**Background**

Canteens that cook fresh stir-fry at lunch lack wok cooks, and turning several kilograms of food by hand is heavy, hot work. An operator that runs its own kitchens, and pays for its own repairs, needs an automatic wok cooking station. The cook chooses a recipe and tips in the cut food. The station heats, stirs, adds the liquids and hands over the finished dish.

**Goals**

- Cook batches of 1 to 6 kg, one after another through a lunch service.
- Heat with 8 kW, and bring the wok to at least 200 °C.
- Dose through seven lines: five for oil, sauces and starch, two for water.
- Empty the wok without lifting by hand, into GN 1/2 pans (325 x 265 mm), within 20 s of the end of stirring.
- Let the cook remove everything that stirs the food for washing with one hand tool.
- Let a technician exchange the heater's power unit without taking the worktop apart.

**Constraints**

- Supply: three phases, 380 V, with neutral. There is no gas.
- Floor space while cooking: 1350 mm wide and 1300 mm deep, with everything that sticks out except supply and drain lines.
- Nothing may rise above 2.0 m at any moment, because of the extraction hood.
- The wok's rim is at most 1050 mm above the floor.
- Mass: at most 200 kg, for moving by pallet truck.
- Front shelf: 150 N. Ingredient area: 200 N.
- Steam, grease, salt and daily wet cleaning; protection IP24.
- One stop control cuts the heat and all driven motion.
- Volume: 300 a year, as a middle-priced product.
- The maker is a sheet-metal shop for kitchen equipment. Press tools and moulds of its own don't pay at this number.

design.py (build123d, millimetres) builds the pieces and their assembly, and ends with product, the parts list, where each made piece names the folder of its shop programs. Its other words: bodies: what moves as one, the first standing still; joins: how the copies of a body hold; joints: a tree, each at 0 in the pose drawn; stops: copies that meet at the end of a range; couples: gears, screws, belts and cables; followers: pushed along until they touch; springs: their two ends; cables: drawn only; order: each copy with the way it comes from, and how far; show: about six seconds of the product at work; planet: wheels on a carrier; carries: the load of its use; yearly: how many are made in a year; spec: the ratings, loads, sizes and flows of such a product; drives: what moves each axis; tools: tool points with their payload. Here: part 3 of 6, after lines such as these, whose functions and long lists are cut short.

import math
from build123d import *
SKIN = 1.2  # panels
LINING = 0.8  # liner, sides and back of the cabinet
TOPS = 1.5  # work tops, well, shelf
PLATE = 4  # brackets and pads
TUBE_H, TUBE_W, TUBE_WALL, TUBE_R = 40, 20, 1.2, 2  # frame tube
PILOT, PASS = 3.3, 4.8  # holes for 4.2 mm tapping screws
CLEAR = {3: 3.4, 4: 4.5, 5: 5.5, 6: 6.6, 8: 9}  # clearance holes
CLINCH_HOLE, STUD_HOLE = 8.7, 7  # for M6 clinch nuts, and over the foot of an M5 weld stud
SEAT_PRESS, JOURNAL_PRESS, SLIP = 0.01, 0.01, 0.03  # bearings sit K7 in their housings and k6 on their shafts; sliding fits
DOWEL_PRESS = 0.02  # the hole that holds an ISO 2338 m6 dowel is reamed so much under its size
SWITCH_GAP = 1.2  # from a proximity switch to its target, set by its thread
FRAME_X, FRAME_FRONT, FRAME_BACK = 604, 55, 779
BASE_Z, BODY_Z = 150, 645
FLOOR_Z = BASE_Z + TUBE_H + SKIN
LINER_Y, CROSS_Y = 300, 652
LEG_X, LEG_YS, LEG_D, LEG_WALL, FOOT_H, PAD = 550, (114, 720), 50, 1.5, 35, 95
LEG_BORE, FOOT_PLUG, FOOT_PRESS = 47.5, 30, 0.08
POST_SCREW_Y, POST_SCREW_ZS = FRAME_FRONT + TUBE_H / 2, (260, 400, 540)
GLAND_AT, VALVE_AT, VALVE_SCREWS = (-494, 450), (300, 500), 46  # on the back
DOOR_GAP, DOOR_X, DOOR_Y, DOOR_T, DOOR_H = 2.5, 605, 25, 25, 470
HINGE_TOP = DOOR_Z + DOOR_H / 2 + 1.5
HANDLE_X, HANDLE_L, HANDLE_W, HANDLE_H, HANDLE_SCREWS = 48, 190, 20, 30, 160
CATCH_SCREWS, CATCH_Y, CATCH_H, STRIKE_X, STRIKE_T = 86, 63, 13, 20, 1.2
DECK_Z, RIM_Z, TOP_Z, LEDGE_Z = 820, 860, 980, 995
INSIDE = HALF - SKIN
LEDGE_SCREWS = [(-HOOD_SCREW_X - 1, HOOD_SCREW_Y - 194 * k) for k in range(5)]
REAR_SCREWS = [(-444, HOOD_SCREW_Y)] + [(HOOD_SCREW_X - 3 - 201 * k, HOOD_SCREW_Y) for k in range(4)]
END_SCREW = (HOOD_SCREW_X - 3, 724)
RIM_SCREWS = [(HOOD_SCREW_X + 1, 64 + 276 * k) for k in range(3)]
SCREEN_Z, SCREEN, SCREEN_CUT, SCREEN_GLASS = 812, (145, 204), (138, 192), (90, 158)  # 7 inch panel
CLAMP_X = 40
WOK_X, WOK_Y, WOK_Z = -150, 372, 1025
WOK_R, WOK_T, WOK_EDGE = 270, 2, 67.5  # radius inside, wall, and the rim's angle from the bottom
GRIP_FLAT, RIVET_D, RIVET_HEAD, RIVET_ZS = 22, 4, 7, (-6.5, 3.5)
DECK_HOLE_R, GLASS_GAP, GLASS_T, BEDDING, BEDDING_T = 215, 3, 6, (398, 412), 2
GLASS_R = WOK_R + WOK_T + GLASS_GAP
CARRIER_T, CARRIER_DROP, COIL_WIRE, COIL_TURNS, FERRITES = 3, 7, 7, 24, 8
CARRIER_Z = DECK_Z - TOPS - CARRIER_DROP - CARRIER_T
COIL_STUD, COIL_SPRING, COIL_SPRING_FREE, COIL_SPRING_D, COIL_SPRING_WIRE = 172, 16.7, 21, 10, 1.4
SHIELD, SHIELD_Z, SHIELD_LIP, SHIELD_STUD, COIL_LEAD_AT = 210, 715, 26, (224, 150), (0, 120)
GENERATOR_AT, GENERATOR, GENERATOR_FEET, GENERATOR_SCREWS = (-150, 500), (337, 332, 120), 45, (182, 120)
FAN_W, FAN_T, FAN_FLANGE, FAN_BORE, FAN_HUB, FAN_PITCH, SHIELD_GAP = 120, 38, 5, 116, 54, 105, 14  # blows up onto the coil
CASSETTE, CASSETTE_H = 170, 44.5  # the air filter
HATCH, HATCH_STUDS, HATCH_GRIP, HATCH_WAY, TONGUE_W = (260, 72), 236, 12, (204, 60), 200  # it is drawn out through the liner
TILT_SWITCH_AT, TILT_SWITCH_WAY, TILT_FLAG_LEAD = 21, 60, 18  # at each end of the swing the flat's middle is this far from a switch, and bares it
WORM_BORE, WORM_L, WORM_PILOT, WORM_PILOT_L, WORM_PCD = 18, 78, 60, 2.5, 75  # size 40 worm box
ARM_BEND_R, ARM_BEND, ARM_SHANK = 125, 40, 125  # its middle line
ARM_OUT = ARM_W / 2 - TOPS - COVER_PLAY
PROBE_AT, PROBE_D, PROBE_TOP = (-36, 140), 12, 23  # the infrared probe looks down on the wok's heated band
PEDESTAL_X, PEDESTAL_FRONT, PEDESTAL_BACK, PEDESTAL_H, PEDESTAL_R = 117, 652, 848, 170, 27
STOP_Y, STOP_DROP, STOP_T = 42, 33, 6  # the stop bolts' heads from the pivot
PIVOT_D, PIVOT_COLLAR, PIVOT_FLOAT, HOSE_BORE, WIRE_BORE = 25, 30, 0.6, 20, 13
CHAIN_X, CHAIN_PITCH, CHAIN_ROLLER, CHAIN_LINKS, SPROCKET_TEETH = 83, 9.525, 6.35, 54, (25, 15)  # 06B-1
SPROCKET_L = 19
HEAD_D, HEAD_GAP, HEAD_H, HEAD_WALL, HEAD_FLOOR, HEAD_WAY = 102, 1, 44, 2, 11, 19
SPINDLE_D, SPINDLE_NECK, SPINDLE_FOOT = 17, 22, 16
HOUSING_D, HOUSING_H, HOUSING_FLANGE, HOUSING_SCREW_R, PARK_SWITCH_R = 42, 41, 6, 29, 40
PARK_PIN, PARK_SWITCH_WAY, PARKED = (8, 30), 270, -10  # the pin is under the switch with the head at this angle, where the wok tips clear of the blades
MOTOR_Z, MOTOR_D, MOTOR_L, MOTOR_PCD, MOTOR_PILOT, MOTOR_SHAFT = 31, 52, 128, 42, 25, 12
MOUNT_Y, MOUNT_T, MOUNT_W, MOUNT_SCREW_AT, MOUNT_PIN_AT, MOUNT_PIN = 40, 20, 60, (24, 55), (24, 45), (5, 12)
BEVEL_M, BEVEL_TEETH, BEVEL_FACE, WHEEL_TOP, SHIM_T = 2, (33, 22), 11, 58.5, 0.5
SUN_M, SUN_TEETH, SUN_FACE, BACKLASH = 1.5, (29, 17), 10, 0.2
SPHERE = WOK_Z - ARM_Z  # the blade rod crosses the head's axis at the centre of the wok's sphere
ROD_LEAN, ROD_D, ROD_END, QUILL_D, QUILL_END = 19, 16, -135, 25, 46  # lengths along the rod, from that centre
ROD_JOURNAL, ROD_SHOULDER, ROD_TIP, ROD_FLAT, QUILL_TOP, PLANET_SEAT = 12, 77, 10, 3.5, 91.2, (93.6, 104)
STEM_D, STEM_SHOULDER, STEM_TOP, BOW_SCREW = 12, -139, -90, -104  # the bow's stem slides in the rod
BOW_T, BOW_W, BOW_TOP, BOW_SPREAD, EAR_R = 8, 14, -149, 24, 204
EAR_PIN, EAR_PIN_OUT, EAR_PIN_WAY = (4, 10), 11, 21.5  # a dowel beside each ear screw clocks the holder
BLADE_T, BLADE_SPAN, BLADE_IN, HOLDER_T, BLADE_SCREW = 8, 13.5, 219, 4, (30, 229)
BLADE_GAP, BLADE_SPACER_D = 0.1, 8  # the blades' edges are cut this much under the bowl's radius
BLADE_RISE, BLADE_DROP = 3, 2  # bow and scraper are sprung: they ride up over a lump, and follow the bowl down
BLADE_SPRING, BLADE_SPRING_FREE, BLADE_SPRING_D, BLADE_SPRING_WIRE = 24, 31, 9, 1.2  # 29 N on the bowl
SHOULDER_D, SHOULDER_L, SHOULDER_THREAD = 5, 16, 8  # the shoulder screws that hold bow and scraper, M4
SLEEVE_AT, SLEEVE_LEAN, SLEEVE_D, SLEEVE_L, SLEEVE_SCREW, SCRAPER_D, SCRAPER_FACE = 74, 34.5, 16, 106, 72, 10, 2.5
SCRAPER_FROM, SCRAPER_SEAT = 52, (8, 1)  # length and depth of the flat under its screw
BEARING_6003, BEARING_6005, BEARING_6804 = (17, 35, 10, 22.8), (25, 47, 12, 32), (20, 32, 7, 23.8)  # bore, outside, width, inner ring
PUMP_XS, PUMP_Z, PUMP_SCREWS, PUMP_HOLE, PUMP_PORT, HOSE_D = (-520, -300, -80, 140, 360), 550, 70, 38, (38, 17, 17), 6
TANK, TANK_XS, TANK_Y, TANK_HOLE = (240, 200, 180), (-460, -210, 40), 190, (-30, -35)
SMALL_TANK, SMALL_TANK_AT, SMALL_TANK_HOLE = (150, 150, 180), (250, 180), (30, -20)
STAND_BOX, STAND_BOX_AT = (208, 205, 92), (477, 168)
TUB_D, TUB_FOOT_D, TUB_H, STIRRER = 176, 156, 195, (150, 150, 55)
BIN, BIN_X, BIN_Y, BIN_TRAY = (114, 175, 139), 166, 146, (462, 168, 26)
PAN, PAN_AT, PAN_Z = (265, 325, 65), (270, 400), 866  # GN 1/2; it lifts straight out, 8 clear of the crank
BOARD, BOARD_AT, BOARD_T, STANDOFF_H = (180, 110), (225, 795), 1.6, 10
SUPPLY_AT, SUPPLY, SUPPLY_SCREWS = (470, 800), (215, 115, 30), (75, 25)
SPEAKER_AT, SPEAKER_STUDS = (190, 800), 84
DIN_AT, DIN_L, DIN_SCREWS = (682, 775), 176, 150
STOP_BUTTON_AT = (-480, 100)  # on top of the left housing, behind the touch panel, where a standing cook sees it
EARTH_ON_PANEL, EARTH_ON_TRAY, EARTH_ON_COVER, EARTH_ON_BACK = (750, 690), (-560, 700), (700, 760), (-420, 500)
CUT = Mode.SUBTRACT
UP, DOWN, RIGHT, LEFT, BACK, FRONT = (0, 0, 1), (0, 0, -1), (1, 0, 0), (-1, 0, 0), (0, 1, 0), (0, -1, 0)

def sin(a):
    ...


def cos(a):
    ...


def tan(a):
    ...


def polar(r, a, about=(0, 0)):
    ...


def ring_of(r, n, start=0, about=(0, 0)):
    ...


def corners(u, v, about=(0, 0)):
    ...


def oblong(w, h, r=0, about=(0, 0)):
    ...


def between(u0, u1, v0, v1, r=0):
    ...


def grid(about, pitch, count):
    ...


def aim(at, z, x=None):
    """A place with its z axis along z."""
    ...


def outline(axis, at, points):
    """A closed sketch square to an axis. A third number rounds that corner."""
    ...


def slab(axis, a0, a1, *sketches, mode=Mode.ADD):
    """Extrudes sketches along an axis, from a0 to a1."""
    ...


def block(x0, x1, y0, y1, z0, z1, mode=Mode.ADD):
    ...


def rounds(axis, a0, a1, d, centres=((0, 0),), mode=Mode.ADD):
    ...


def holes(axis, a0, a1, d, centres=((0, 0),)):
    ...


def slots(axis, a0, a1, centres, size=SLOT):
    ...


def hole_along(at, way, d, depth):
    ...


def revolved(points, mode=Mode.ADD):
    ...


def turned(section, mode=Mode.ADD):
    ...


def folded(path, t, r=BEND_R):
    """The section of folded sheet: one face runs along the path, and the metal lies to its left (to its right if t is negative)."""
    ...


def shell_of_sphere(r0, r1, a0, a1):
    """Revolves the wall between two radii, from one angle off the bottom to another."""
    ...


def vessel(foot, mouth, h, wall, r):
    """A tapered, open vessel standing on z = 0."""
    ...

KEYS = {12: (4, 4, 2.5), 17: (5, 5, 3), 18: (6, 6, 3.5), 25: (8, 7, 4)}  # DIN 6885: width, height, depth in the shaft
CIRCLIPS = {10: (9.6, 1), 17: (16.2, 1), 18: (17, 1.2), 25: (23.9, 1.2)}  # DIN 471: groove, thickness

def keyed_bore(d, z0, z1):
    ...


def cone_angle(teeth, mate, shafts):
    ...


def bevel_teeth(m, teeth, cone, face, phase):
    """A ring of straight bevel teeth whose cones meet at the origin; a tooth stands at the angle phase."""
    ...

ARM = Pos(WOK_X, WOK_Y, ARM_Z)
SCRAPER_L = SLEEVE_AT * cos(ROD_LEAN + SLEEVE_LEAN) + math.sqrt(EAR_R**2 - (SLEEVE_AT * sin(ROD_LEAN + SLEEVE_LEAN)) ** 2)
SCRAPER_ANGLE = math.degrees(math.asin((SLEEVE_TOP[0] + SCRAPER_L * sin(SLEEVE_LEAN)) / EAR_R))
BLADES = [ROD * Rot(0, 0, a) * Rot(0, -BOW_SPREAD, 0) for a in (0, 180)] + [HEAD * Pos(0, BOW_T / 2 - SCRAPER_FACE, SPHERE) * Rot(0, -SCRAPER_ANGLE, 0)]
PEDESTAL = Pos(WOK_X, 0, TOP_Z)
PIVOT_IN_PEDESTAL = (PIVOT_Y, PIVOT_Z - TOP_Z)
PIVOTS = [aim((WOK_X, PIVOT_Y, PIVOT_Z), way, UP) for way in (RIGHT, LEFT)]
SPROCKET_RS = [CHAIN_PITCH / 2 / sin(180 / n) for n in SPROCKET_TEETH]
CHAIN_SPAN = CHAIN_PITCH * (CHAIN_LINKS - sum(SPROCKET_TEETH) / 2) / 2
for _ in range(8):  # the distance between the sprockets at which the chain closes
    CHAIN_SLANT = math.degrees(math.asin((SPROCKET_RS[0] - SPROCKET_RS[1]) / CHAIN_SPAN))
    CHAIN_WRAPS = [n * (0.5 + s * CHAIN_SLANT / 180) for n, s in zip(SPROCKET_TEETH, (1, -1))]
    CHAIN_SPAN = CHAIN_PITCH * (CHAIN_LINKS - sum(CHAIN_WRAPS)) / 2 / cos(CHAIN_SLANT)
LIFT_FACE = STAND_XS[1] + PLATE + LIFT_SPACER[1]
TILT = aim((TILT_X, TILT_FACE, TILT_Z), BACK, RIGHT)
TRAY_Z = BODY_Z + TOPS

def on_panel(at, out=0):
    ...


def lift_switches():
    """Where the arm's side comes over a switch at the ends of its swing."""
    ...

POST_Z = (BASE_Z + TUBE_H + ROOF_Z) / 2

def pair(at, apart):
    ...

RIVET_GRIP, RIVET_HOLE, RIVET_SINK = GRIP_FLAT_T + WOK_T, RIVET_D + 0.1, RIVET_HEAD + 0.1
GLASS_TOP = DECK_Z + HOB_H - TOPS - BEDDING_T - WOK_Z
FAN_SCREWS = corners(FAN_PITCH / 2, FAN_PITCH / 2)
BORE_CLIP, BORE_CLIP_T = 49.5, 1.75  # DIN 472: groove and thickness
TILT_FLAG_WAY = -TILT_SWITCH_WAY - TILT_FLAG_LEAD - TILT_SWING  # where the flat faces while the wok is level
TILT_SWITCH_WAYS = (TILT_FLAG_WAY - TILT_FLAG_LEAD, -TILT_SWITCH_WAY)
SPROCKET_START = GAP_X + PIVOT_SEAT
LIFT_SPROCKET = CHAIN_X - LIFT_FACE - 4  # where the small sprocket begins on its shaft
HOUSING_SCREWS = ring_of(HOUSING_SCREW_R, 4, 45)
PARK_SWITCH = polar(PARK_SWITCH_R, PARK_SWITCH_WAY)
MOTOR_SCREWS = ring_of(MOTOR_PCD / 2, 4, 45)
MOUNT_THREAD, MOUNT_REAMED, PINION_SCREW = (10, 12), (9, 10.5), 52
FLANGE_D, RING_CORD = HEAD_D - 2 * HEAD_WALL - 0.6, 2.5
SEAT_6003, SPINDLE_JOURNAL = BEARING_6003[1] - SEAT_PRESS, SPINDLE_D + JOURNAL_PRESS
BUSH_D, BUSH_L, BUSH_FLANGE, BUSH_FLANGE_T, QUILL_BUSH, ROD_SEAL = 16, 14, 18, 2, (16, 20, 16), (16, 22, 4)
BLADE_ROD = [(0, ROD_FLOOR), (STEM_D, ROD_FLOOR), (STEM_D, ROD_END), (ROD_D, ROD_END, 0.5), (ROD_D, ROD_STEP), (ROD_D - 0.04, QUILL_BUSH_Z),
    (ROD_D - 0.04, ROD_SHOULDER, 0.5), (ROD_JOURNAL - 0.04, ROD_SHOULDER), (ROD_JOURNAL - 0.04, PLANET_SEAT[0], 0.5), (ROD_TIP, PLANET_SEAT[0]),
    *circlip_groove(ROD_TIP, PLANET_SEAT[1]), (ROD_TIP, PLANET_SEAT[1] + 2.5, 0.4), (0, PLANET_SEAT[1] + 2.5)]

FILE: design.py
def make_blade_rod():  # it runs at its full diameter through the lower bush, where it is bent most
    with BuildPart() as rod:
        turned(BLADE_ROD)
        block(-ROD_D, ROD_D, -ROD_D, -ROD_FLAT, PLANET_SEAT[0], PLANET_SEAT[1] + 3, CUT)  # drives by this flat
        holes("y", -ROD_D, ROD_D, SHOULDER_D, [(0, BOW_SCREW)])  # with this one screw out, the bow comes off for washing
    return rod.part


NUT_STOP_X = 7 / 2 + 0.15  # just beside a flat of the bow's lock nut


def make_nut_stop():
    """Welded to the blade rod, it keeps the bow's lock nut from turning, so that a hex key alone frees the bow."""
    r, z0, z1 = ROD_D / 2, BOW_SCREW - PLATE / 2, BOW_SCREW + PLATE / 2
    with BuildPart() as stop:
        block(NUT_STOP_X, NUT_STOP_X + PLATE, r - 3.5, r + 3, z0, z1)
        holes("z", z0, z1, ROD_D)  # coped to the rod
    return stop.part


def make_blade_spring():
    with BuildPart() as spring:
        rounds("z", 0, BLADE_SPRING, BLADE_SPRING_D)
        holes("z", 0, BLADE_SPRING, BLADE_SPRING_D - 2 * BLADE_SPRING_WIRE)
    return spring.part


GIVE_SLOT = (SHOULDER_D + 0.1, SHOULDER_D + BLADE_RISE + BLADE_DROP)  # its ends are the stops
STEM_SLOT, SLEEVE_SLOT = (z + (BLADE_DROP - BLADE_RISE) / 2 for z in (BOW_SCREW, SLEEVE_SCREW))
STEM_END, FORK_W = BOW_TOP - BOW_W - 1, BOW_T + 0.2
BOW_STEM = [(0, STEM_END), (ROD_D, STEM_END, 0.5), (ROD_D, STEM_SHOULDER, 0.5), (STEM_D - 0.1, STEM_SHOULDER), (STEM_D - 0.1, STEM_TOP, 0.8), (0, STEM_TOP)]


def make_bow_stem():
    with BuildPart() as stem:
        turned(BOW_STEM)
        block(-ROD_D, ROD_D, -FORK_W / 2, FORK_W / 2, STEM_END, BOW_TOP, CUT)  # the bow is welded into this fork
        slots("y", -STEM_D, STEM_D, [(0, STEM_SLOT)], GIVE_SLOT)
    return stem.part


BOW_EAR = polar(EAR_R, BOW_SPREAD - 90)
BOW_PIN, HOLDER_PIN = polar(EAR_PIN_OUT, 90 + BOW_SPREAD + EAR_PIN_WAY, BOW_EAR), polar(EAR_PIN_OUT, 90 + EAR_PIN_WAY, (0, -EAR_R))


def make_bow():
    r = BOW_W / 2
    knee, tip, lean = BOW_EAR[0] - (BOW_TOP - r - BOW_EAR[1]) / tan(ARM_BEND), polar(r, -ARM_BEND, BOW_EAR), r * tan(ARM_BEND / 2)
    half = [(knee + lean, BOW_TOP, 80 + r), (*polar(r, 90 - ARM_BEND, tip), r), (*polar(r, 270 - ARM_BEND, tip), r), (knee - lean, BOW_TOP - BOW_W, 80 - r)]
    with BuildPart() as bow:
        slab("y", -BOW_T / 2, BOW_T / 2, half + [(-u, v, radius) for u, v, radius in half[::-1]])
        for d, (x, z) in ((5, BOW_EAR), (EAR_PIN[0] - DOWEL_PRESS, BOW_PIN)):
            holes("y", -BOW_T, BOW_T, d, [(x, z), (-x, z)])
    return bow.part


BLADE_SCREWS = [(s * BLADE_SCREW[0], -BLADE_SCREW[1]) for s in (-1, 1)]
HOLDER_HOLES = (5.1, 4.1)  # close on the ear screw and on the dowel


def make_blade_holder():
    y0, y1 = -BOW_T / 2 - HOLDER_T, -BOW_T / 2
    half = [(11, 16 - EAR_R, 9), (15, -BLADE_IN, 6), (BLADE_SCREW[0] + 14, -BLADE_IN + 2, 4), (BLADE_SCREW[0] + 16, -BLADE_SCREW[1] - 10, 4)]
    with BuildPart() as holder:
        slab("y", y0, y1, half + [(-u, v, r) for u, v, r in half[::-1]])
        holes("y", y0, y1, HOLDER_HOLES[0], [(0, -EAR_R)])
        holes("y", y0, y1, HOLDER_HOLES[1], [HOLDER_PIN])
        holes("y", y0, y1, CLEAR[5], BLADE_SCREWS)
    return holder.part


def make_blade():
    r = WOK_R - BLADE_GAP
    w = r * sin(BLADE_SPAN)
    with BuildPart() as blade:
        slab("y", -BLADE_T / 2, BLADE_T / 2, [(-w + 14, -BLADE_IN, 4), (w - 14, -BLADE_IN, 4), (w, -r * cos(BLADE_SPAN) + 12, 4), (w, -r - 1), (-w, -r - 1),
            (-w, -r * cos(BLADE_SPAN) + 12, 4)])
        rounds("y", -BLADE_T, BLADE_T, 2 * r, mode=Mode.INTERSECT)  # its edge follows the bowl
        holes("y", -BLADE_T, BLADE_T, BLADE_SPACER_D, BLADE_SCREWS)  # the nuts tighten on steel spacers, as hot PTFE creeps
    return blade.part


SLEEVE_BORE, COPE_ANGLE = SCRAPER_D + 0.2, ROD_LEAN + SLEEVE_LEAN
SLEEVE_START, SLEEVE_FLOOR = 9, SCRAPER_FROM - BLADE_SPRING
SCRAPER_SLEEVE = [(0, SLEEVE_START), (SLEEVE_D, SLEEVE_START), (SLEEVE_D, SLEEVE_L, 0.5), (SLEEVE_BORE, SLEEVE_L), (SLEEVE_BORE, SLEEVE_FLOOR), (0, SLEEVE_FLOOR)]


def make_scraper_sleeve():
    way = Vector(sin(COPE_ANGLE), 0, cos(COPE_ANGLE))
    with BuildPart() as sleeve:
        turned(SCRAPER_SLEEVE)
        hole_along(way * -40, way, QUILL_D, 80)  # coped to the quill
        slots("x", 0, SLEEVE_D, [(0, SLEEVE_SLOT)], GIVE_SLOT)  # keeps the sprung rod from turning or dropping out
    return sleeve.part


SCRAPER_END, SCRAPER_FLAT = SCRAPER_L + 8, 28
SCRAPER_PIN = polar(EAR_PIN_OUT, 270 + SCRAPER_ANGLE - SLEEVE_LEAN - EAR_PIN_WAY, (0, SCRAPER_L))


def make_scraper_rod():  # cold-drawn bar, not welded, so that it stays hard
    length, deep = SCRAPER_SEAT
    with BuildPart() as rod:
        rounds("z", SCRAPER_FROM, SCRAPER_END, SCRAPER_D)
        block(-SCRAPER_D, SCRAPER_D, -SCRAPER_D, -SCRAPER_FACE, SCRAPER_END - SCRAPER_FLAT, SCRAPER_END, CUT)
        holes("y", -SCRAPER_D, SCRAPER_D, 5, [(0, SCRAPER_L)])
        holes("y", -SCRAPER_D, SCRAPER_D, EAR_PIN[0] - DOWEL_PRESS, [SCRAPER_PIN])
        block(SCRAPER_D / 2 - deep, SCRAPER_D, -SCRAPER_D, SCRAPER_D, SLEEVE_SCREW - length / 2, SLEEVE_SCREW + length / 2, CUT)
        holes("x", -SCRAPER_D, SCRAPER_D, 4, [(0, SLEEVE_SCREW)])
    return rod.part

# ---- Standard parts
def hexagon(af):
    return ring_of(af / 2 / cos(30), 6)


def make_cap_screw(d, length):
    head, key = {4: (7, 3), 5: (8.5, 4), 6: (10, 5), 8: (13, 6)}[d]
    with BuildPart() as screw:
        turned([(0, -length), (d, -length, 0.5), (d, 0), (head, 0), (head, d, d / 10), (0, d)])
        slab("z", 0.45 * d, d, hexagon(key), mode=CUT)
    return screw.part


def make_button_screw(d, length):
    head, h, key = {3: (5.7, 1.65, 2), 4: (7.6, 2.2, 2.5), 5: (9.5, 2.75, 3), 6: (10.5, 3.3, 4)}[d]
    with BuildPart() as screw:
        revolved([(0, -length), (d / 2 - 0.5, -length), (d / 2, 0.5 - length), (d / 2, 0), (head / 2, 0), (head / 2, 0.15 * h), (0.37 * head, h, 0.6 * d),
            (0, h)])
        slab("z", 0.4 * h, h, hexagon(key), mode=CUT)
    return screw.part


def make_tapping_screw():
    with BuildPart() as screw:
        revolved([(0, -9.5), (0.4, -9.5), (2.1, -6.1), (2.1, 0), (4, 0), (4, 3.4, 1.6), (0, 3.4)])
        slab("z", 1.6, 3.4, oblong(4, 0.9), oblong(0.9, 4), mode=CUT)
    return screw.part


def make_set_screw(length):
    with BuildPart() as screw:
        turned([(0, -length), (5, -length, 0.6), (5, 0), (0, 0)])
        slab("z", -0.4 * length, 0, hexagon(2.5), mode=CUT)
    return screw.part


def make_shoulder_screw():  # without its neck
    with BuildPart() as screw:
        turned([(0, -SHOULDER_THREAD), (4, -SHOULDER_THREAD, 0.4), (4, 0), (SHOULDER_D - SLIP, 0), (SHOULDER_D - SLIP, SHOULDER_L), (9, SHOULDER_L),
            (9, SHOULDER_L + 4, 0.4), (0, SHOULDER_L + 4)])
        slab("z", SHOULDER_L + 2, SHOULDER_L + 4, hexagon(2.5), mode=CUT)
    return screw.part


def make_handle_rivet():
    """As set: a round head on the handle, and a countersunk one in the wok."""
    r, head, top = RIVET_D / 2, RIVET_HEAD / 2, RIVET_GRIP - 0.05
    with BuildPart() as rivet:
        revolved([(0, -2), (head, -2, 1.9), (head, 0), (r, 0), (r, top - head + r), (head, top), (0, top)])
    return rivet.part


STOP_BOLT = (50, 5.3)  # length and head


def make_stop_bolt():
    with BuildPart() as bolt:
        turned([(0, -STOP_BOLT[0]), (8, -STOP_BOLT[0], 0.6), (8, 0), (0, 0)])
        slab("z", 0, STOP_BOLT[1], hexagon(13))
    return bolt.part


def make_nut(d, af, h, collar=0, seat=0):
    with BuildPart() as nut:
        slab("z", 0, h, hexagon(af))
        if collar:
            rounds("z", h, h + collar, af - 0.5)
        if seat:
            rounds("z", 0, 1, seat)
        holes("z", 0, h + collar, d)
    return nut.part


def make_ring(bore, outside, h):
    with BuildPart() as ring:
        turned([(bore, 0), (outside, 0), (outside, h), (bore, h)])
    return ring.part


def make_clinch_nut():
    with BuildPart() as nut:
        turned([(6, -0.9), (CLINCH_HOLE, -0.9), (CLINCH_HOLE, 0), (11, 0), (11, 4), (6, 4)])
    return nut.part


def make_weld_stud(length):
    with BuildPart() as stud:
        turned([(0, 0), (6.5, 0), (6.5, 1), (5, 1), (5, length, 0.5), (0, length)])
    return stud.part


def make_dowel(d, length):
    with BuildPart() as pin:
        turned([(0, 0), (d, 0, d / 10), (d, length, d / 10), (0, length)])
    return pin.part


def make_bush(bore, outside, length, collar, t):
    with BuildPart() as bush:
        turned([(bore, -length), (outside, -length, 0.3), (outside, 0), (collar, 0), (collar, t), (bore, t)])
    return bush.part


def make_inner_ring(size):
    return make_ring(size[0], size[3], size[2])


def make_outer_ring(size):
    return make_ring(size[3] + 0.5, size[1], size[2])


def make_shaft_seal(d, outside, w):
    r, h = d / 2, (outside - d) / 2
    with BuildPart() as seal:
        revolved([(r + a * h, b * w) for a, b in [(0.93, 0), (1, 0.1), (1, 1), (0.74, 1), (0.74, 0.3), (0.3, 0.3), (0.3, 0.95), (0.2, 0.95), (0, 0.72),
            (0.18, 0.28), (0.18, 0)]])
    return seal.part


def make_head_ring():  # drawn round; its gland squeezes it by 12%
    with BuildPart() as ring:
        Torus((93 + RING_CORD) / 2 + 0.15, RING_CORD / 2)
    return ring.part


def make_circlip(d):
    groove, t = CIRCLIPS[d]
    with BuildPart() as clip:
        rounds("z", 0, t, groove + d / 5 + 1, [(0, 0.4)])
        rounds("z", 0, t, 3.4, [(s * 2.9, -groove / 2 - 1) for s in (-1, 1)])
        holes("z", 0, t, groove)
        block(-1, 1, -d, 0, 0, t, CUT)
        holes("z", 0, t, 1.4, [(s * 2.9, -groove / 2 - 1.3) for s in (-1, 1)])
    return clip.part


def make_bore_circlip():
    with BuildPart() as clip:
        rounds("z", 0, BORE_CLIP_T, BORE_CLIP)
        holes("z", 0, BORE_CLIP_T, BORE_CLIP - 7, [(0, -0.8)])
        rounds("z", 0, BORE_CLIP_T, 6, [(s * 6.5, 4.2 - BORE_CLIP / 2) for s in (-1, 1)])
        block(-3.5, 3.5, -BORE_CLIP, 0, 0, BORE_CLIP_T, CUT)
        holes("z", 0, BORE_CLIP_T, 2.5, [(s * 6.5, 4.6 - BORE_CLIP / 2) for s in (-1, 1)])
    return clip.part


def make_key(d, length):
    """A parallel key as it lies in a shaft along z."""
    w, h, deep = KEYS[d]
    with BuildPart() as key:
        slab("x", d / 2 - deep, d / 2 - deep + h, oblong(w, length, w / 2))
    return key.part


def make_grommet(hole, bore, t):
    with BuildPart() as grommet:
        turned([(bore, -1.5, 0.5), (hole + 4, -1.5, 0.5), (hole + 4, 0), (hole, 0), (hole, t), (hole + 4, t), (hole + 4, t + 1.5, 0.5), (bore, t + 1.5, 0.5)])
    return grommet.part


def make_foot():  # its screw is drawn as one with its socket
    plug = LEG_BORE + FOOT_PRESS
    with BuildPart() as foot:
        slab("z", 0, FOOT_H - 6, [(*p, 8) for p in hexagon(35)])
        revolved([(0, FOOT_H - 7), (LEG_D / 2 + 2.5, FOOT_H - 7, 3), (LEG_D / 2 + 2.5, FOOT_H, 2), (plug / 2, FOOT_H), (plug / 2, FOOT_H + FOOT_PLUG, 2),
            (0, FOOT_H + FOOT_PLUG)])
    return foot.part


def make_door_handle():
    half = HANDLE_L / 2
    rise = lambda l, h: (l * l + h * h) / (2 * h)
    with BuildPart() as handle:
        rounds("x", -HANDLE_W / 2, HANDLE_W / 2, 2 * rise(half, HANDLE_H), [(0, HANDLE_H - rise(half, HANDLE_H))])
        holes("x", -HANDLE_W, HANDLE_W, 2 * rise(half - 24, HANDLE_H - 6), [(0, HANDLE_H - 6 - rise(half - 24, HANDLE_H - 6))])
        block(-HANDLE_W, HANDLE_W, -half, half, 0, HANDLE_H + 1, Mode.INTERSECT)
        holes("z", 0, 5.5, 4, [(0, s * HANDLE_SCREWS / 2) for s in (-1, 1)])
    return handle.part


def make_door_catch():
    front = DOOR_Y + DOOR_T + STRIKE_T - CATCH_Y
    with BuildPart() as catch:
        slab("z", -3, 0, oblong(CATCH_SCREWS + 12, 14, 3))
        block(-35, 35, front + 1, 7, -CATCH_H, 0)
        slab("z", 2 - CATCH_H, -2, *[between(s * STRIKE_X - 11, s * STRIKE_X + 11, front, 0) for s in (-1, 1)])
        holes("z", -3, 0, PASS, pair((0, 0), CATCH_SCREWS))
    return catch.part


def make_strike():
    with BuildPart() as strike:
        slab("z", 0, STRIKE_T, oblong(26, 12, 2))
    return strike.part


# ---- Gears, chain and motors
def make_bevel_wheel():
    low, top = HOUSING_H + SHIM_T - MOTOR_Z, WHEEL_TOP - SHIM_T - MOTOR_Z  # shims under and over it set the backlash
    with BuildPart() as wheel:
        blank = bevel_teeth(BEVEL_M, BEVEL_TEETH[0], cone_angle(*BEVEL_TEETH, 90), BEVEL_FACE, 90 - HEAD_WAY + 180 / BEVEL_TEETH[0])
        turned([(0, low), (SPINDLE_NECK + 0.6, low), (SPINDLE_NECK + 0.6, low + 1), (30, low + 1), (30, blank[3][1] - 2), (56, blank[3][1] - 2), (56, top, 1),
            (0, top)])
        keyed_bore(SPINDLE_D, low, top)
    return wheel.part


PINION_HUB, PINION_END = BEARING_6804[0] - SLIP, 57


def make_bevel_pinion():
    with BuildPart() as pinion:
        blank = bevel_teeth(BEVEL_M, BEVEL_TEETH[1], cone_angle(*BEVEL_TEETH[::-1], 90), BEVEL_FACE, 0)
        shoulder = BEARING_6804[3] - 0.3
        turned([(0, blank[3][1] - 2), (shoulder, blank[3][1] - 2), (shoulder, MOUNT_Y), (PINION_HUB, MOUNT_Y), (PINION_HUB, PINION_END, 0.5), (0, PINION_END)])
        keyed_bore(MOTOR_SHAFT, 0, PINION_END)
        holes("y", 0, PINION_HUB, 5, [(0, PINION_SCREW)])
    return pinion.part


SUN_FLANGE = (-HOUSING_FLANGE - 5 - SPHERE, -HOUSING_FLANGE - SPHERE)


def make_sun_gear():
    z0, z1 = SUN_FLANGE
    with BuildPart() as sun:
        blank = bevel_teeth(SUN_M, SUN_TEETH[0], cone_angle(*SUN_TEETH, ROD_LEAN), SUN_FACE, HEAD_WAY + 180 / SUN_TEETH[0])
        turned([(0, blank[3][1] - 2), (36, blank[3][1] - 2), (36, z0), (68, z0, 0.5), (68, z1), (SEAT_6003 - SLIP, z1), (SEAT_6003 - SLIP, -SPHERE, 0.5),
            (0, -SPHERE)])  # its pilot holds the lower bearing
        holes("z", 0, -SPHERE, SPINDLE_NECK + 6)
        holes("z", z0, z1, 5, HOUSING_SCREWS)
    return sun.part


def make_planet_gear():
    z0, z1 = PLANET_SEAT
    with BuildPart() as planet:
        bevel_teeth(SUN_M, SUN_TEETH[1], cone_angle(*SUN_TEETH[::-1], ROD_LEAN), SUN_FACE, 180)
        rounds("z", z0, z1, BUSH_FLANGE)
        holes("z", z1, z1 + 2, 40)
        holes("z", z0, z1, ROD_TIP)
        block(-ROD_TIP / 2, ROD_TIP / 2, -ROD_TIP / 2 - 1, -ROD_FLAT, z0, z1)
    return planet.part


def sprocket(n, z, phase):
    """The toothed rim for 06B chain at height z, with a gap at the angle phase."""
    r = CHAIN_PITCH / 2 / sin(180 / n)
    gap = lambda a: [(*polar(r - CHAIN_ROLLER / 2 / sin(30) - 0.2, a), CHAIN_ROLLER / 2 + 0.05),
        *[polar(12.5, a + s * 30, polar(r - CHAIN_ROLLER / 2 / sin(30) - 0.2, a)) for s in (-1, 1)]]
    turned([(0, z - 2.65), (2 * r + 4, z - 2.65, 1), (2 * r + 4, z + 2.65, 1), (0, z + 2.65)])
    for start in range(n):
        slab("z", z - 3, z + 3, gap(phase + 360 * start / n), mode=CUT)


CHAIN_RUN = CHAIN_SPAN * cos(CHAIN_SLANT) / CHAIN_PITCH  # pitches in each straight run


def make_arm_sprocket():
    z0, z1 = SPROCKET_START, SPROCKET_START + SPROCKET_L
    with BuildPart() as wheel:
        sprocket(SPROCKET_TEETH[0], CHAIN_X, 270 - CHAIN_SLANT)
        turned([(0, z0), (31.5, z0), (31.5, z0 + 1), (39, z0 + 1), (39, z1, 1), (0, z1)])
        keyed_bore(PIVOT_D, z0, z1)
    return wheel.part


def make_drive_sprocket():
    with BuildPart() as wheel:
        sprocket(SPROCKET_TEETH[1], CHAIN_X - LIFT_FACE, 90 - CHAIN_SLANT - (math.ceil(CHAIN_RUN) - CHAIN_RUN) * 360 / SPROCKET_TEETH[1])
        rounds("z", LIFT_SPROCKET, LIFT_SPROCKET + SPROCKET_L, 32)
        keyed_bore(WORM_BORE, LIFT_SPROCKET, LIFT_SPROCKET + SPROCKET_L)
    return wheel.part


def make_chain():
    (r1, r2), a, far = SPROCKET_RS, CHAIN_SLANT, (CHAIN_SPAN, 0)
    pins = []
    for s in range(CHAIN_LINKS):
        if s < CHAIN_RUN:
            pins.append(polar(s * CHAIN_PITCH, -a, polar(r1, 90 - a)))
        elif (s := s - CHAIN_RUN) < CHAIN_WRAPS[1]:
            pins.append(polar(r2, 90 - a - s * 360 / SPROCKET_TEETH[1], far))
        elif (s := s - CHAIN_WRAPS[1]) < CHAIN_RUN:
            pins.append(polar(s * CHAIN_PITCH, 180 + a, polar(r2, a - 90, far)))
        else:
            pins.append(polar(r1, a - 90 - (s - CHAIN_RUN) * 360 / SPROCKET_TEETH[0]))
    links = [aim(((p[0] + q[0]) / 2, (p[1] + q[1]) / 2, 0), UP, (q[0] - p[0], q[1] - p[1], 0)) for p, q in zip(pins, pins[1:] + pins[:1])]
    with BuildPart() as chain:
        rounds("z", -2.86, 2.86, CHAIN_ROLLER, pins)
        for first, z0, z1 in ((0, 2.86, 4.2), (1, 4.2, 5.4)):  # inner and outer plates
            for z in (z0, -z1):
                extrude([place * outline("z", z, oblong(CHAIN_PITCH + 8.2 - 0.2 * first, 8.2 - 0.2 * first, 4.1 - 0.1 * first)) for place in links[first::2]],
                    amount=z1 - z0, dir=UP)
    return chain.part


MOTOR_SOCKET, MOTOR_SOCKET_Z, MOTOR_PLUG = (22.5, 23.5), 80, (11, 32, 8)  # the plug's diameter, length and nose; it passes the pivot's bore


def make_stir_motor():
    pilot, nose = MOTOR_PILOT - SLIP, MOTOR_PLUG[2]
    with BuildPart() as motor:
        turned([(MOTOR_SHAFT + 0.1, -2), (pilot, -2, 0.3), (pilot, 0), (MOTOR_D, 0, 0.5), (MOTOR_D, 58), (MOTOR_D - 2, 58), (MOTOR_D - 2, 62),
            (MOTOR_D, 62), (MOTOR_D, MOTOR_L, 2), (0, MOTOR_L), (0, 20), (MOTOR_SHAFT + 0.1, 20)])
        holes("z", 0, 10, 5, MOTOR_SCREWS)
        rounds("z", MOTOR_SOCKET_Z - 14, MOTOR_SOCKET_Z, 15, [MOTOR_SOCKET])  # its socket lies just under the arm's cover
        holes("z", MOTOR_SOCKET_Z - nose, MOTOR_SOCKET_Z, nose, [MOTOR_SOCKET])
    return motor.part


def make_motor_plug():
    d, length, nose = MOTOR_PLUG
    with BuildPart() as body:
        turned([(0, 0.5 - nose), (nose, 0.5 - nose, 0.5), (nose, 0), (d, 0), (d, length - 10), (7, length), (0, length)])
    return body.part


def make_stir_motor_shaft():
    w, h, deep = KEYS[MOTOR_SHAFT]
    with BuildPart() as shaft:
        turned([(0, -34), (MOTOR_SHAFT, -34, 0.5), (MOTOR_SHAFT, 20), (0, 20)])
        slab("x", 0, MOTOR_SHAFT / 2 - deep + h, oblong(w, 20, w / 2, (0, -21)))
    return shaft.part


WORM_MID, WORM_OFFSET, WORM_TAIL = WORM_L / 2 - WORM_PILOT_L, 40, 215


def make_worm_motor():
    back = WORM_L - 2 * WORM_PILOT_L
    with BuildPart() as case:
        turned([(0, -WORM_PILOT_L), (WORM_PILOT, -WORM_PILOT_L, 0.5), (WORM_PILOT, 0), (87, 0), (87, back), (0, back)])
        slab("z", 6, back - 6, between(-50, 50, -50, 71.5, 10))
        for x0, x1, d in ((50, 62, 66), (62, 112, 54), (112, WORM_TAIL, 60)):  # flange, planetary stage and motor
            rounds("x", x0, x1, d, [(WORM_OFFSET, WORM_MID)])
        holes("z", -WORM_PILOT_L, back, 30.2)
        holes("z", 0, 10, 6, ring_of(WORM_PCD / 2, 8))
    return case.part


def make_worm_motor_sleeve():
    with BuildPart() as sleeve:
        rounds("z", -WORM_PILOT_L, WORM_L - WORM_PILOT_L, 30)
        keyed_bore(WORM_BORE, -WORM_PILOT_L, WORM_L)
    return sleeve.part


SWITCH_L = 40


def make_proximity_switch():
    with BuildPart() as switch:
        turned([(0, 0), (8, 0, 0.4), (8, SWITCH_L, 0.4), (0, SWITCH_L)])
    return switch.part


def make_wok_probe():
    with BuildPart() as probe:
        turned([(0, 0), (8, 0), (8, -1), (PROBE_D, -1, 0.5), (PROBE_D, PROBE_TOP, 1), (0, PROBE_TOP)])
        slab("z", PLATE, PLATE + 6, hexagon(14))
    return probe.part


def make_tie_mount():
    with BuildPart() as mount:
        slab("z", 0, 6, oblong(9, 18, 2))
        slab("x", -5, 5, *[oblong(3, 1.6, 0, (s * 5.5, 3.5)) for s in (-1, 1)], mode=CUT)
        holes("z", 0, 6, 4)
    return mount.part


NOZZLE_THREAD, NOZZLE_NUT, HOSE_GRIP = 9, 18, 11


def make_nozzle():
    with BuildPart() as nozzle:
        slab("z", -8, 0, [(*p, 1) for p in hexagon(9)])
        turned([(0, -11), (6, -11, 1), (6, NOZZLE_THREAD, 0.5), (0, NOZZLE_THREAD)])
        holes("z", -11, NOZZLE_THREAD, 2.5)
    return nozzle.part


def make_nozzle_nut():  # locks the nozzle, and grips the hose that is pushed into it
    with BuildPart() as nut:
        slab("z", 0, 6, hexagon(10))
        turned([(0, 6), (10, 6), (10, NOZZLE_NUT - 3), (8, NOZZLE_NUT - 3), (8, NOZZLE_NUT - 1), (10, NOZZLE_NUT - 1), (10, NOZZLE_NUT), (0, NOZZLE_NUT)])
        holes("z", 0, 6, 6)
        holes("z", 0, NOZZLE_NUT, 4)
        holes("z", NOZZLE_NUT - HOSE_GRIP, NOZZLE_NUT, HOSE_D + 0.1)
    return nut.part


# ---- Induction heater
def make_hob_bowl():
    with BuildPart() as bowl:
        shell_of_sphere(GLASS_R, GLASS_R + GLASS_T, 0, 55)
        holes("z", GLASS_TOP, 0, 2 * GLASS_R + 20)
    return bowl.part


CARRIER_R = GLASS_R + GLASS_T
COIL_STUDS = corners(COIL_STUD, COIL_STUD)


def make_coil_carrier():
    z0 = CARRIER_Z - WOK_Z
    with BuildPart() as carrier:
        rounds("z", z0, z0 + CARRIER_T, 2 * SHIELD - 20)
        slab("z", z0, z0 + CARRIER_T, *[[polar(30, a - 90), polar(12, a - 90, tip := polar(COIL_STUD / cos(45) + 12, a)) + (8,), polar(12, a + 90, tip) + (8,),
            polar(30, a + 90)] for a in range(45, 360, 90)])
        holes("z", z0, z0 + CARRIER_T, 2 * math.sqrt(CARRIER_R**2 - (z0 + CARRIER_T) ** 2) + 0.5)
        shell_of_sphere(CARRIER_R, CARRIER_R + CARRIER_T, 2.5, 45)
        holes("z", z0 + CARRIER_T, 0, 2 * CARRIER_R)
        holes("z", z0, z0 + CARRIER_T, STUD_HOLE, COIL_STUDS)
    return carrier.part


def make_coil_winding():
    r = CARRIER_R + CARRIER_T + COIL_WIRE / 2
    with BuildPart() as winding:
        with BuildSketch(Plane.XZ):
            with Locations(*[polar(r, 6 + 1.3 * k - 90) for k in range(COIL_TURNS)]):
                Circle(COIL_WIRE / 2)
        revolve(axis=Axis.Z)
    return winding.part


def make_coil_ferrite():
    r = CARRIER_R + CARRIER_T + COIL_WIRE
    with BuildPart() as bar:
        shell_of_sphere(r, r + 5, 8, 36)
        block(0, r, -8, 8, -r - 6, 0, Mode.INTERSECT)
    return bar.part


def make_coil_sensor():
    with BuildPart() as sensor:
        rounds("z", -CARRIER_R - 12, -CARRIER_R, 2 * CARRIER_R * sin(2.5) - 0.1)
    return sensor.part


def make_generator():
    (w, l, h), z0 = GENERATOR, GENERATOR_FEET
    with BuildPart() as case:
        slab("z", z0, z0 + h, oblong(w, l, 3))
        for s in (-1, 1):
            slab("y", 5 - l / 2, l / 2 - 5, [(s * (w / 2 - 2), z0), (s * (w / 2 - 2), 0), (s * (GENERATOR_SCREWS[0] + 10), 0),
                (s * (GENERATOR_SCREWS[0] + 10), 2), (s * w / 2, 2), (s * w / 2, z0)])
        holes("z", 0, 2, CLEAR[6], corners(*GENERATOR_SCREWS))
        slots("y", l / 2 - 6, l / 2, grid((0, z0 + h / 2), (18, 0), (12, 1)), (8, 70))  # air outlet
        holes("z", z0, z0 + 25, 120)  # fan
    return case.part


def make_coil_fan():
    with BuildPart() as frame:
        for z in (0, FAN_T - FAN_FLANGE):
            slab("z", z, z + FAN_FLANGE, oblong(FAN_W, FAN_W, 6))
        rounds("z", 0, FAN_T, FAN_W - 0.4)
        holes("z", 0, FAN_T, FAN_BORE)
        rounds("z", 0, FAN_FLANGE - 0.5, FAN_HUB)
        for strut in (oblong(FAN_BORE + 1, 5), oblong(5, FAN_BORE + 1)):
            slab("z", 0, FAN_FLANGE - 0.5, strut)
        holes("z", 0, FAN_T, 4.3, FAN_SCREWS)
    return frame.part


def make_coil_fan_rotor():  # with flat blades
    blade = [(-16, 8), (-15, 7), (16, FAN_T - 4), (15, FAN_T - 3)]
    with BuildPart() as rotor:
        rounds("z", FAN_FLANGE, FAN_T - 0.5, FAN_HUB)
        for a in range(0, 360, 72):
            extrude(Rot(0, 0, a) * outline("x", FAN_HUB / 2 - 6, blade), amount=FAN_BORE / 2, dir=(cos(a), sin(a), 0))
        rounds("z", 0, FAN_T, FAN_BORE - 3, mode=Mode.INTERSECT)
    return rotor.part


def make_air_filter():
    with BuildPart() as cassette:
        slab("z", 0, CASSETTE_H, oblong(CASSETTE, CASSETTE, 4))
        slab("z", 0, CASSETTE_H, oblong(CASSETTE - 10, CASSETTE - 10, 2), mode=CUT)
        for z in (10, 20):
            slab("z", z, z + 6, *[oblong(CASSETTE - 6, 4, 0, c) for c in grid((0, z / 2 - 7.5), (0, 10), (1, 15))])
    return cassette.part


# ---- Dosing
def make_pump():
    with BuildPart() as case:
        slab("z", 0, 3, oblong(24, PUMP_SCREWS + 16, 11))
        rounds("z", 0, 30, 56)
        rounds("z", -70, 0, PUMP_HOLE - 2)
        rounds("x", 0, PUMP_PORT[0], 5, [(s * PUMP_PORT[1], PUMP_PORT[2]) for s in (-1, 1)])
        holes("z", 5, 30, 44)
        holes("z", -10, 5, 6.1)
        holes("z", 0, 3, STUD_HOLE, [(0, s * PUMP_SCREWS / 2) for s in (-1, 1)])
    return case.part


def make_pump_rotor():
    with BuildPart() as rotor:
        rounds("z", -10, 28, 6)
        rounds("z", 6, 10, 38)
        rounds("z", 10, 27, 12, ring_of(13, 3))
    return rotor.part


def make_pump_cover():
    with BuildPart() as cover:
        turned([(0, 30), (56, 30), (56, 33, 1), (0, 33)])
    return cover.part


VALVE_BARBS, VALVE_DEEP = (-13, 13), 62


def make_water_valve():
    with BuildPart() as valve:
        slab("z", 0, 7, oblong(VALVE_SCREWS + 14, 30, 4))
        rounds("z", -22, 20, 20.96)  # G1/2
        slab("z", 20, 46, oblong(52, 26, 4))
        slab("y", 13, 45, *[oblong(24, 24, 3, (x, 33)) for x in VALVE_BARBS])  # two coils
        rounds("z", 46, VALVE_DEEP, 5, [(x, 0) for x in VALVE_BARBS])
        holes("z", -22, 10, 14)
        holes("z", 0, 7, 4, pair((0, 0), VALVE_SCREWS))
    return valve.part


def make_tank(size):
    w, l, h = size
    with BuildPart() as tank:
        slab("z", h - 6, h, oblong(w, l, 22))
        slab("z", h - 6, h, oblong(w - 11, l - 11, 18), mode=CUT)
        vessel((w - 26, l - 26), (w - 8, l - 8), h, 2, 18)
    return tank.part


def make_tank_lid(size, way):
    w, l, _ = size
    with BuildPart() as lid:
        slab("z", -7, 4, oblong(w + 4, l + 4, 24))
        slab("z", -7, 0, oblong(w + 0.6, l + 0.6, 22.3), mode=CUT)
        slab("z", 2, 4, oblong(w - 20, l - 20, 14), mode=CUT)
        holes("z", 0, 4, 14, [way])
    return lid.part


def make_tub():
    top = TUB_D - 8
    with BuildPart() as tub:
        revolved([(0, 0), (TUB_FOOT_D / 2, 0, 8), (top / 2, TUB_H - 5), (TUB_D / 2, TUB_H - 5), (TUB_D / 2, TUB_H), (top / 2 - 2, TUB_H),
            (TUB_FOOT_D / 2 - 2, 2, 6), (0, 2)])
    return tub.part


TUB_HOLE = (-30, 30)


def make_tub_lid():
    with BuildPart() as lid:
        turned([(0, 0), (TUB_D + 0.6, 0), (TUB_D + 0.6, -8), (TUB_D + 5, -8), (TUB_D + 5, 5, 1), (TUB_D - 14, 5), (TUB_D - 14, 2), (0, 2)])
        for a in range(45, 360, 90):  # latches
            extrude(Rot(0, 0, a) * outline("x", TUB_D / 2 + 1, between(-22, 22, -24, 2, 8)), amount=4, dir=(cos(a), sin(a), 0))
        holes("z", 0, 2, 14, [TUB_HOLE])
    return lid.part


def make_starch_stirrer():
    with BuildPart() as case:
        slab("z", 0, STIRRER[2], oblong(*STIRRER[:2], 12))
    return case.part


def make_bin():
    w, l, h = BIN
    foot, mouth, wall = (w - 22, l - 46), (w - 6, l - 6), 2

    def ribbed(w, l):
        wave = lambda n: [((k + d) / n - 0.5, rise) for k in range(n) for d, rise in ((0.2, 0), (0.5, 1.6), (0.8, 0))]
        half = [(u * (w - 16), -l / 2 + rise) for u, rise in wave(8)] + [(w / 2 - rise, v * (l - 16)) for v, rise in wave(12)]
        return half + [(-u, -v) for u, v in half]

    with BuildPart() as box:
        loft([outline("z", 0, oblong(*foot, 10, (0, 14))), outline("z", h, oblong(*mouth, 10))], ruled=True)
        slab("z", h - 4, h, oblong(w, l, 12))
        loft([Pos(0, 14) * outline("z", wall, ribbed(foot[0] - 2 * wall, foot[1] - 2 * wall)),
            outline("z", h, ribbed(mouth[0] - 2 * wall, mouth[1] - 2 * wall))], ruled=True, mode=CUT)
        slab("z", 0, wall, *[oblong(3, 16, 0, c) for c in grid((0, 14), (8, 21), (9, 5))], mode=CUT)  # it drains into the tray
    return box.part


def make_bin_tray():
    w, l, h = BIN_TRAY
    with BuildPart() as dish:
        vessel((w - 6, l - 6), (w, l), h, 3, 16)
    return dish.part


def make_pan():
    w, l, h = PAN
    with BuildPart() as pan:
        slab("z", -1, 0, oblong(w, l, 14))
        loft([outline("z", -h, oblong(w - 50, l - 50, 28)), outline("z", 0, oblong(w - 26, l - 26, 28))], ruled=True)
        fillet(pan.edges().group_by(Axis.Z)[0], 14)
        with BuildPart(mode=CUT) as room:
            loft([outline("z", 1 - h, oblong(w - 51.6, l - 51.6, 27)), outline("z", 0, oblong(w - 28, l - 28, 27))], ruled=True)
            fillet(room.edges().group_by(Axis.Z)[0], 13)
    return pan.part


# ---- Electrics
SCREEN_DEEP = 34


def make_screen():
    w, h = SCREEN_CUT[0] - 0.4, SCREEN_CUT[1] - 0.4
    with BuildPart() as case:
        slab("z", 0, 6, oblong(*SCREEN, 4))
        chamfer(case.edges().group_by(Axis.Z)[-1], 2)
        slab("z", -SCREEN_DEEP, 0, oblong(w, h, 3))
        slab("z", 3.5, 6, oblong(*SCREEN_GLASS, 0, (0, 2)), mode=CUT)
        slab("z", 5.2, 6, oblong(SCREEN_GLASS[0] + 8, SCREEN_GLASS[1] + 8, 1, (0, 2)), mode=CUT)
        holes("z", 5.4, 6, 3, grid((0, -90), (12, 0), (3, 1)))  # pilot lamps
        slab("z", -14, -10, *[oblong(10.4, 12, 0, c) for c in corners(CLAMP_X, h / 2)], mode=CUT)  # for the clamps
    return case.part


def make_screen_glass():
    with BuildPart() as glass:
        slab("z", 3.5, 4.5, oblong(SCREEN_GLASS[0] - 0.4, SCREEN_GLASS[1] - 0.4, 0, (0, 2)))
    return glass.part


def make_screen_clamp():
    with BuildPart() as clamp:
        block(-5, 5, -5, 0, -14, -10.2)
        block(-5, 5, 0, 10, -16, -8)
        rounds("z", -22, -SKIN, 4, [(0, 6)])
    return clamp.part


def make_supply():
    l, w, h = SUPPLY
    with BuildPart() as supply:
        block(-l / 2, l / 2 - 17, -w / 2, w / 2, 0, h)
        block(-l / 2, l / 2, -w / 2, w / 2, 0, 1.5)
        block(l / 2 - 17, l / 2 - 2, 3 - w / 2, 32, 0, 17)
        rounds("z", 17, 19, 6.6, grid((l / 2 - 9, -11), (0, 9.5), (1, 9)))  # terminal screws
        slots("z", h - 2, h, grid((25, 0), (0, 10), (1, 9)), (100, 4))
        holes("z", h - 2, h, 60, [(-66, 0)])  # fan
        holes("z", 0, 4, 4, corners(*SUPPLY_SCREWS))
    return supply.part


def make_eared_case(size, apart, hole):
    with BuildPart() as case:
        slab("z", 0, size[2], oblong(*size[:2], 4))
        slab("z", 0, 1.5, oblong(apart + 12, 20, 4))
        holes("z", 0, 1.5, hole, pair((0, 0), apart))
    return case.part


FILTER, SPEAKER, RELAY = (92, 56, 58), (70, 32, 18), (52, 32, 36)
DIN_H = 7.5


def make_din_rail():
    with BuildPart() as rail:
        slab("x", -DIN_L / 2, DIN_L / 2, folded([(-17.5, DIN_H - 1), (-13.5, DIN_H - 1), (-13.5, 0), (13.5, 0), (13.5, DIN_H - 1), (17.5, DIN_H - 1)], 1, 0.8))
        holes("z", 0, 1, PASS, pair((0, 0), DIN_SCREWS))
    return rail.part


def make_din_unit(poles, pitch, length, shoulder, height):
    """A unit that clips round a 35 mm rail, with a terminal screw at each end of each pole."""
    w = poles * pitch
    with BuildPart() as unit:
        slab("x", -w / 2, w / 2, [(-length / 2, 3), (length / 2, 3), (length / 2, shoulder), (length / 4, shoulder), (length / 4, height),
            (-length / 4, height), (-length / 4, shoulder), (-length / 2, shoulder)])
        slab("x", -w / 2, w / 2, [(-17, 3), (17, 3), (17, DIN_H - 1), (17.5, DIN_H - 1), (17.5, DIN_H), (-17.5, DIN_H), (-17.5, DIN_H - 1), (-17, DIN_H - 1)],
            mode=CUT)
        holes("z", shoulder - 6, shoulder, min(pitch - 2, 7), grid((0, 0), (pitch, 0.75 * length), (poles, 2)))
    return unit.part


def make_stop_button():
    with BuildPart() as body:
        turned([(0, -13), (22, -13), (22, 0), (29.5, 0), (29.5, 11, 1), (0, 11)])
    return body.part


def make_stop_button_head():
    with BuildPart() as head:
        revolved([(0, 11), (9, 11), (9, 20), (20, 20, 1.5), (20, 39, 9), (0, 39)])
    return head.part


def make_stop_button_contacts():
    with BuildPart() as contacts:
        slab("z", -19, -13, oblong(29.5, 29.5, 2))
        slab("z", -47, -19, *[oblong(9.7, 38, 0, c) for c in pair((0, 0), 10)])
    return contacts.part


def make_gland():
    with BuildPart() as gland:
        slab("z", 0, 7, hexagon(30))
        slab("z", 12, 24, hexagon(30))
        turned([(0, -10), (25, -10), (25, 12), (28, 12), (28, 30, 4), (0, 30)])
        holes("z", -10, 30, 14)
    return gland.part


# ---- Where the repeated pieces stand
def facing(way, spots, frame=Location()):
    """Places at spots in a frame, each with its z axis along way."""
    return [frame * aim(spot, way) for spot in spots]


def lying(at, along, top=UP):
    return aim(at, top, along)


def turned_over(x, y, z, sx, sy):
    """A flat piece drawn for the right front corner, set at any corner."""
    return aim((sx * x, y, z), (0, 0, sx * sy), (sx, 0, 0))


SIDES = (1, -1)
LOW_RAIL, HIGH_RAIL, MID_Y = BASE_Z + TUBE_H / 2, BODY_Z - TUBE_H / 2, (FRAME_FRONT + FRAME_BACK) / 2

CLINCHED = [(*p, LEDGE_Z - SKIN - TOPS) for p in LEDGE_SCREWS] + [(*p, RIM_Z - SKIN)
    for p in RIM_SCREWS] + [(*END_SCREW, TOP_Z - TOPS)] + [(*p, TOP_Z - TOPS - SKIN) for p in REAR_SCREWS]
WASHERED = [(*p, LEDGE_Z) for p in LEDGE_SCREWS] + [(*p, RIM_Z) for p in RIM_SCREWS] + [(*p, TOP_Z) for p in [END_SCREW, *REAR_SCREWS]]
WASHER_T, LOCK_WASHER_T, PINION_SCREW_L = 1.6, 0.6, 5
LEGS = [(s * LEG_X, y) for y in LEG_YS for s in SIDES]
BOARD_PLACE = on_panel(BOARD_AT, STANDOFF_H - TOPS)
STOP_BUTTON = aim((*STOP_BUTTON_AT, TOP_Z), UP, RIGHT)
SPEAKER_PLACE = aim((-INSIDE, *SPEAKER_AT), RIGHT, BACK)
HATCH_PLACE = Pos(GENERATOR_AT[0], LINER_Y - LINING, FLOOR_Z)
HATCH_STUD_PLACES = facing(FRONT, [(x, 0, z) for x, z in pair((0, HATCH[1] / 2), HATCH_STUDS)], HATCH_PLACE)
CHEEKS = [PEDESTAL, PEDESTAL * Pos(0, PEDESTAL_FRONT + PEDESTAL_BACK, 0) * Rot(0, 0, 180)]
EARTHS = [on_panel(EARTH_ON_PANEL), Pos(*EARTH_ON_TRAY, TRAY_Z), aim((-INSIDE, *EARTH_ON_COVER), RIGHT),
    aim((EARTH_ON_BACK[0], FRAME_BACK, EARTH_ON_BACK[1]), FRONT)]
PIVOT_PARTS = [PIVOTS[0], PIVOTS[1] * Rot(0, 0, 180)]  # both set screws face the back
LOCKED = [blade * aim((0, -BOW_T / 2 - HOLDER_T, -EAR_R), FRONT) for blade in BLADES]
VALVE = aim((VALVE_AT[0], FRAME_BACK, VALVE_AT[1]), FRONT, RIGHT)
GLAND = aim((GLAND_AT[0], FRAME_BACK + LINING, GLAND_AT[1]), BACK)
TILT_TURNED = TILT * Rot(0, 0, TILT_FLAG_WAY)
TANKS = [Pos(x, TANK_Y, FLOOR_Z) for x in TANK_XS] + [Pos(*SMALL_TANK_AT, FLOOR_Z)]
TUB = Pos(*STAND_BOX_AT, FLOOR_Z + SKIN + STIRRER[2])
LIFT_SWITCHES = facing(RIGHT, [(ARM_OUT + SWITCH_GAP, *p) for p in lift_switches()], PEDESTAL)
TILT_SWITCHES = [TILT * aim((*polar(PIVOT_D / 2 + SWITCH_GAP, a), TILT_SWITCH_AT), (cos(a), sin(a), 0)) for a in TILT_SWITCH_WAYS]
PARK = ARM * Pos(*PARK_SWITCH, PARK_PIN[1] - HEAD_H + SWITCH_GAP)
STOP_HEAD = PIVOT_IN_PEDESTAL[1] - STOP_DROP
AT = {
    "Back rail": [lying((0, FRAME_BACK - TUBE_W / 2, z), RIGHT) for z in (LOW_RAIL, HIGH_RAIL)],
    "Side rail": [lying((s * (FRAME_X - TUBE_W / 2), MID_Y, z), BACK) for z in (LOW_RAIL, HIGH_RAIL) for s in SIDES],
    "Cross rail": [lying((0, y + TUBE_W / 2, z), RIGHT) for y, z in ((LINER_Y - TUBE_W, LOW_RAIL), (CROSS_Y, LOW_RAIL), (CROSS_Y, HIGH_RAIL))],
    "Front post": [lying((s * (FRAME_X - TUBE_W / 2), POST_SCREW_Y, POST_Z), UP, (0, -s, 0)) for s in SIDES],
    "Rear post": [lying((s * (FRAME_X - TUBE_W / 2), FRAME_BACK - TUBE_H / 2, POST_Z), UP, BACK) for s in SIDES],
    "Hinge pad": [turned_over(FRAME_X, FRAME_FRONT, BASE_Z - PLATE / 2, s, 1) for s in SIDES],
    "Leg pad": [turned_over(FRAME_X, FRAME_BACK, BASE_Z - PLATE / 2, s, -1) for s in SIDES],
    "Hinge plate": [turned_over(FRAME_X, FRAME_FRONT, HINGE_TOP + PLATE / 2, s, 1) for s in SIDES],
    "Leg": [Pos(*p, FOOT_H) for p in LEGS],
    "Foot": [Pos(*p, 0) for p in LEGS],
    "Side panel": [Pos(FRAME_X, 0, 0), Pos(-FRAME_X - LINING, 0, 0)],
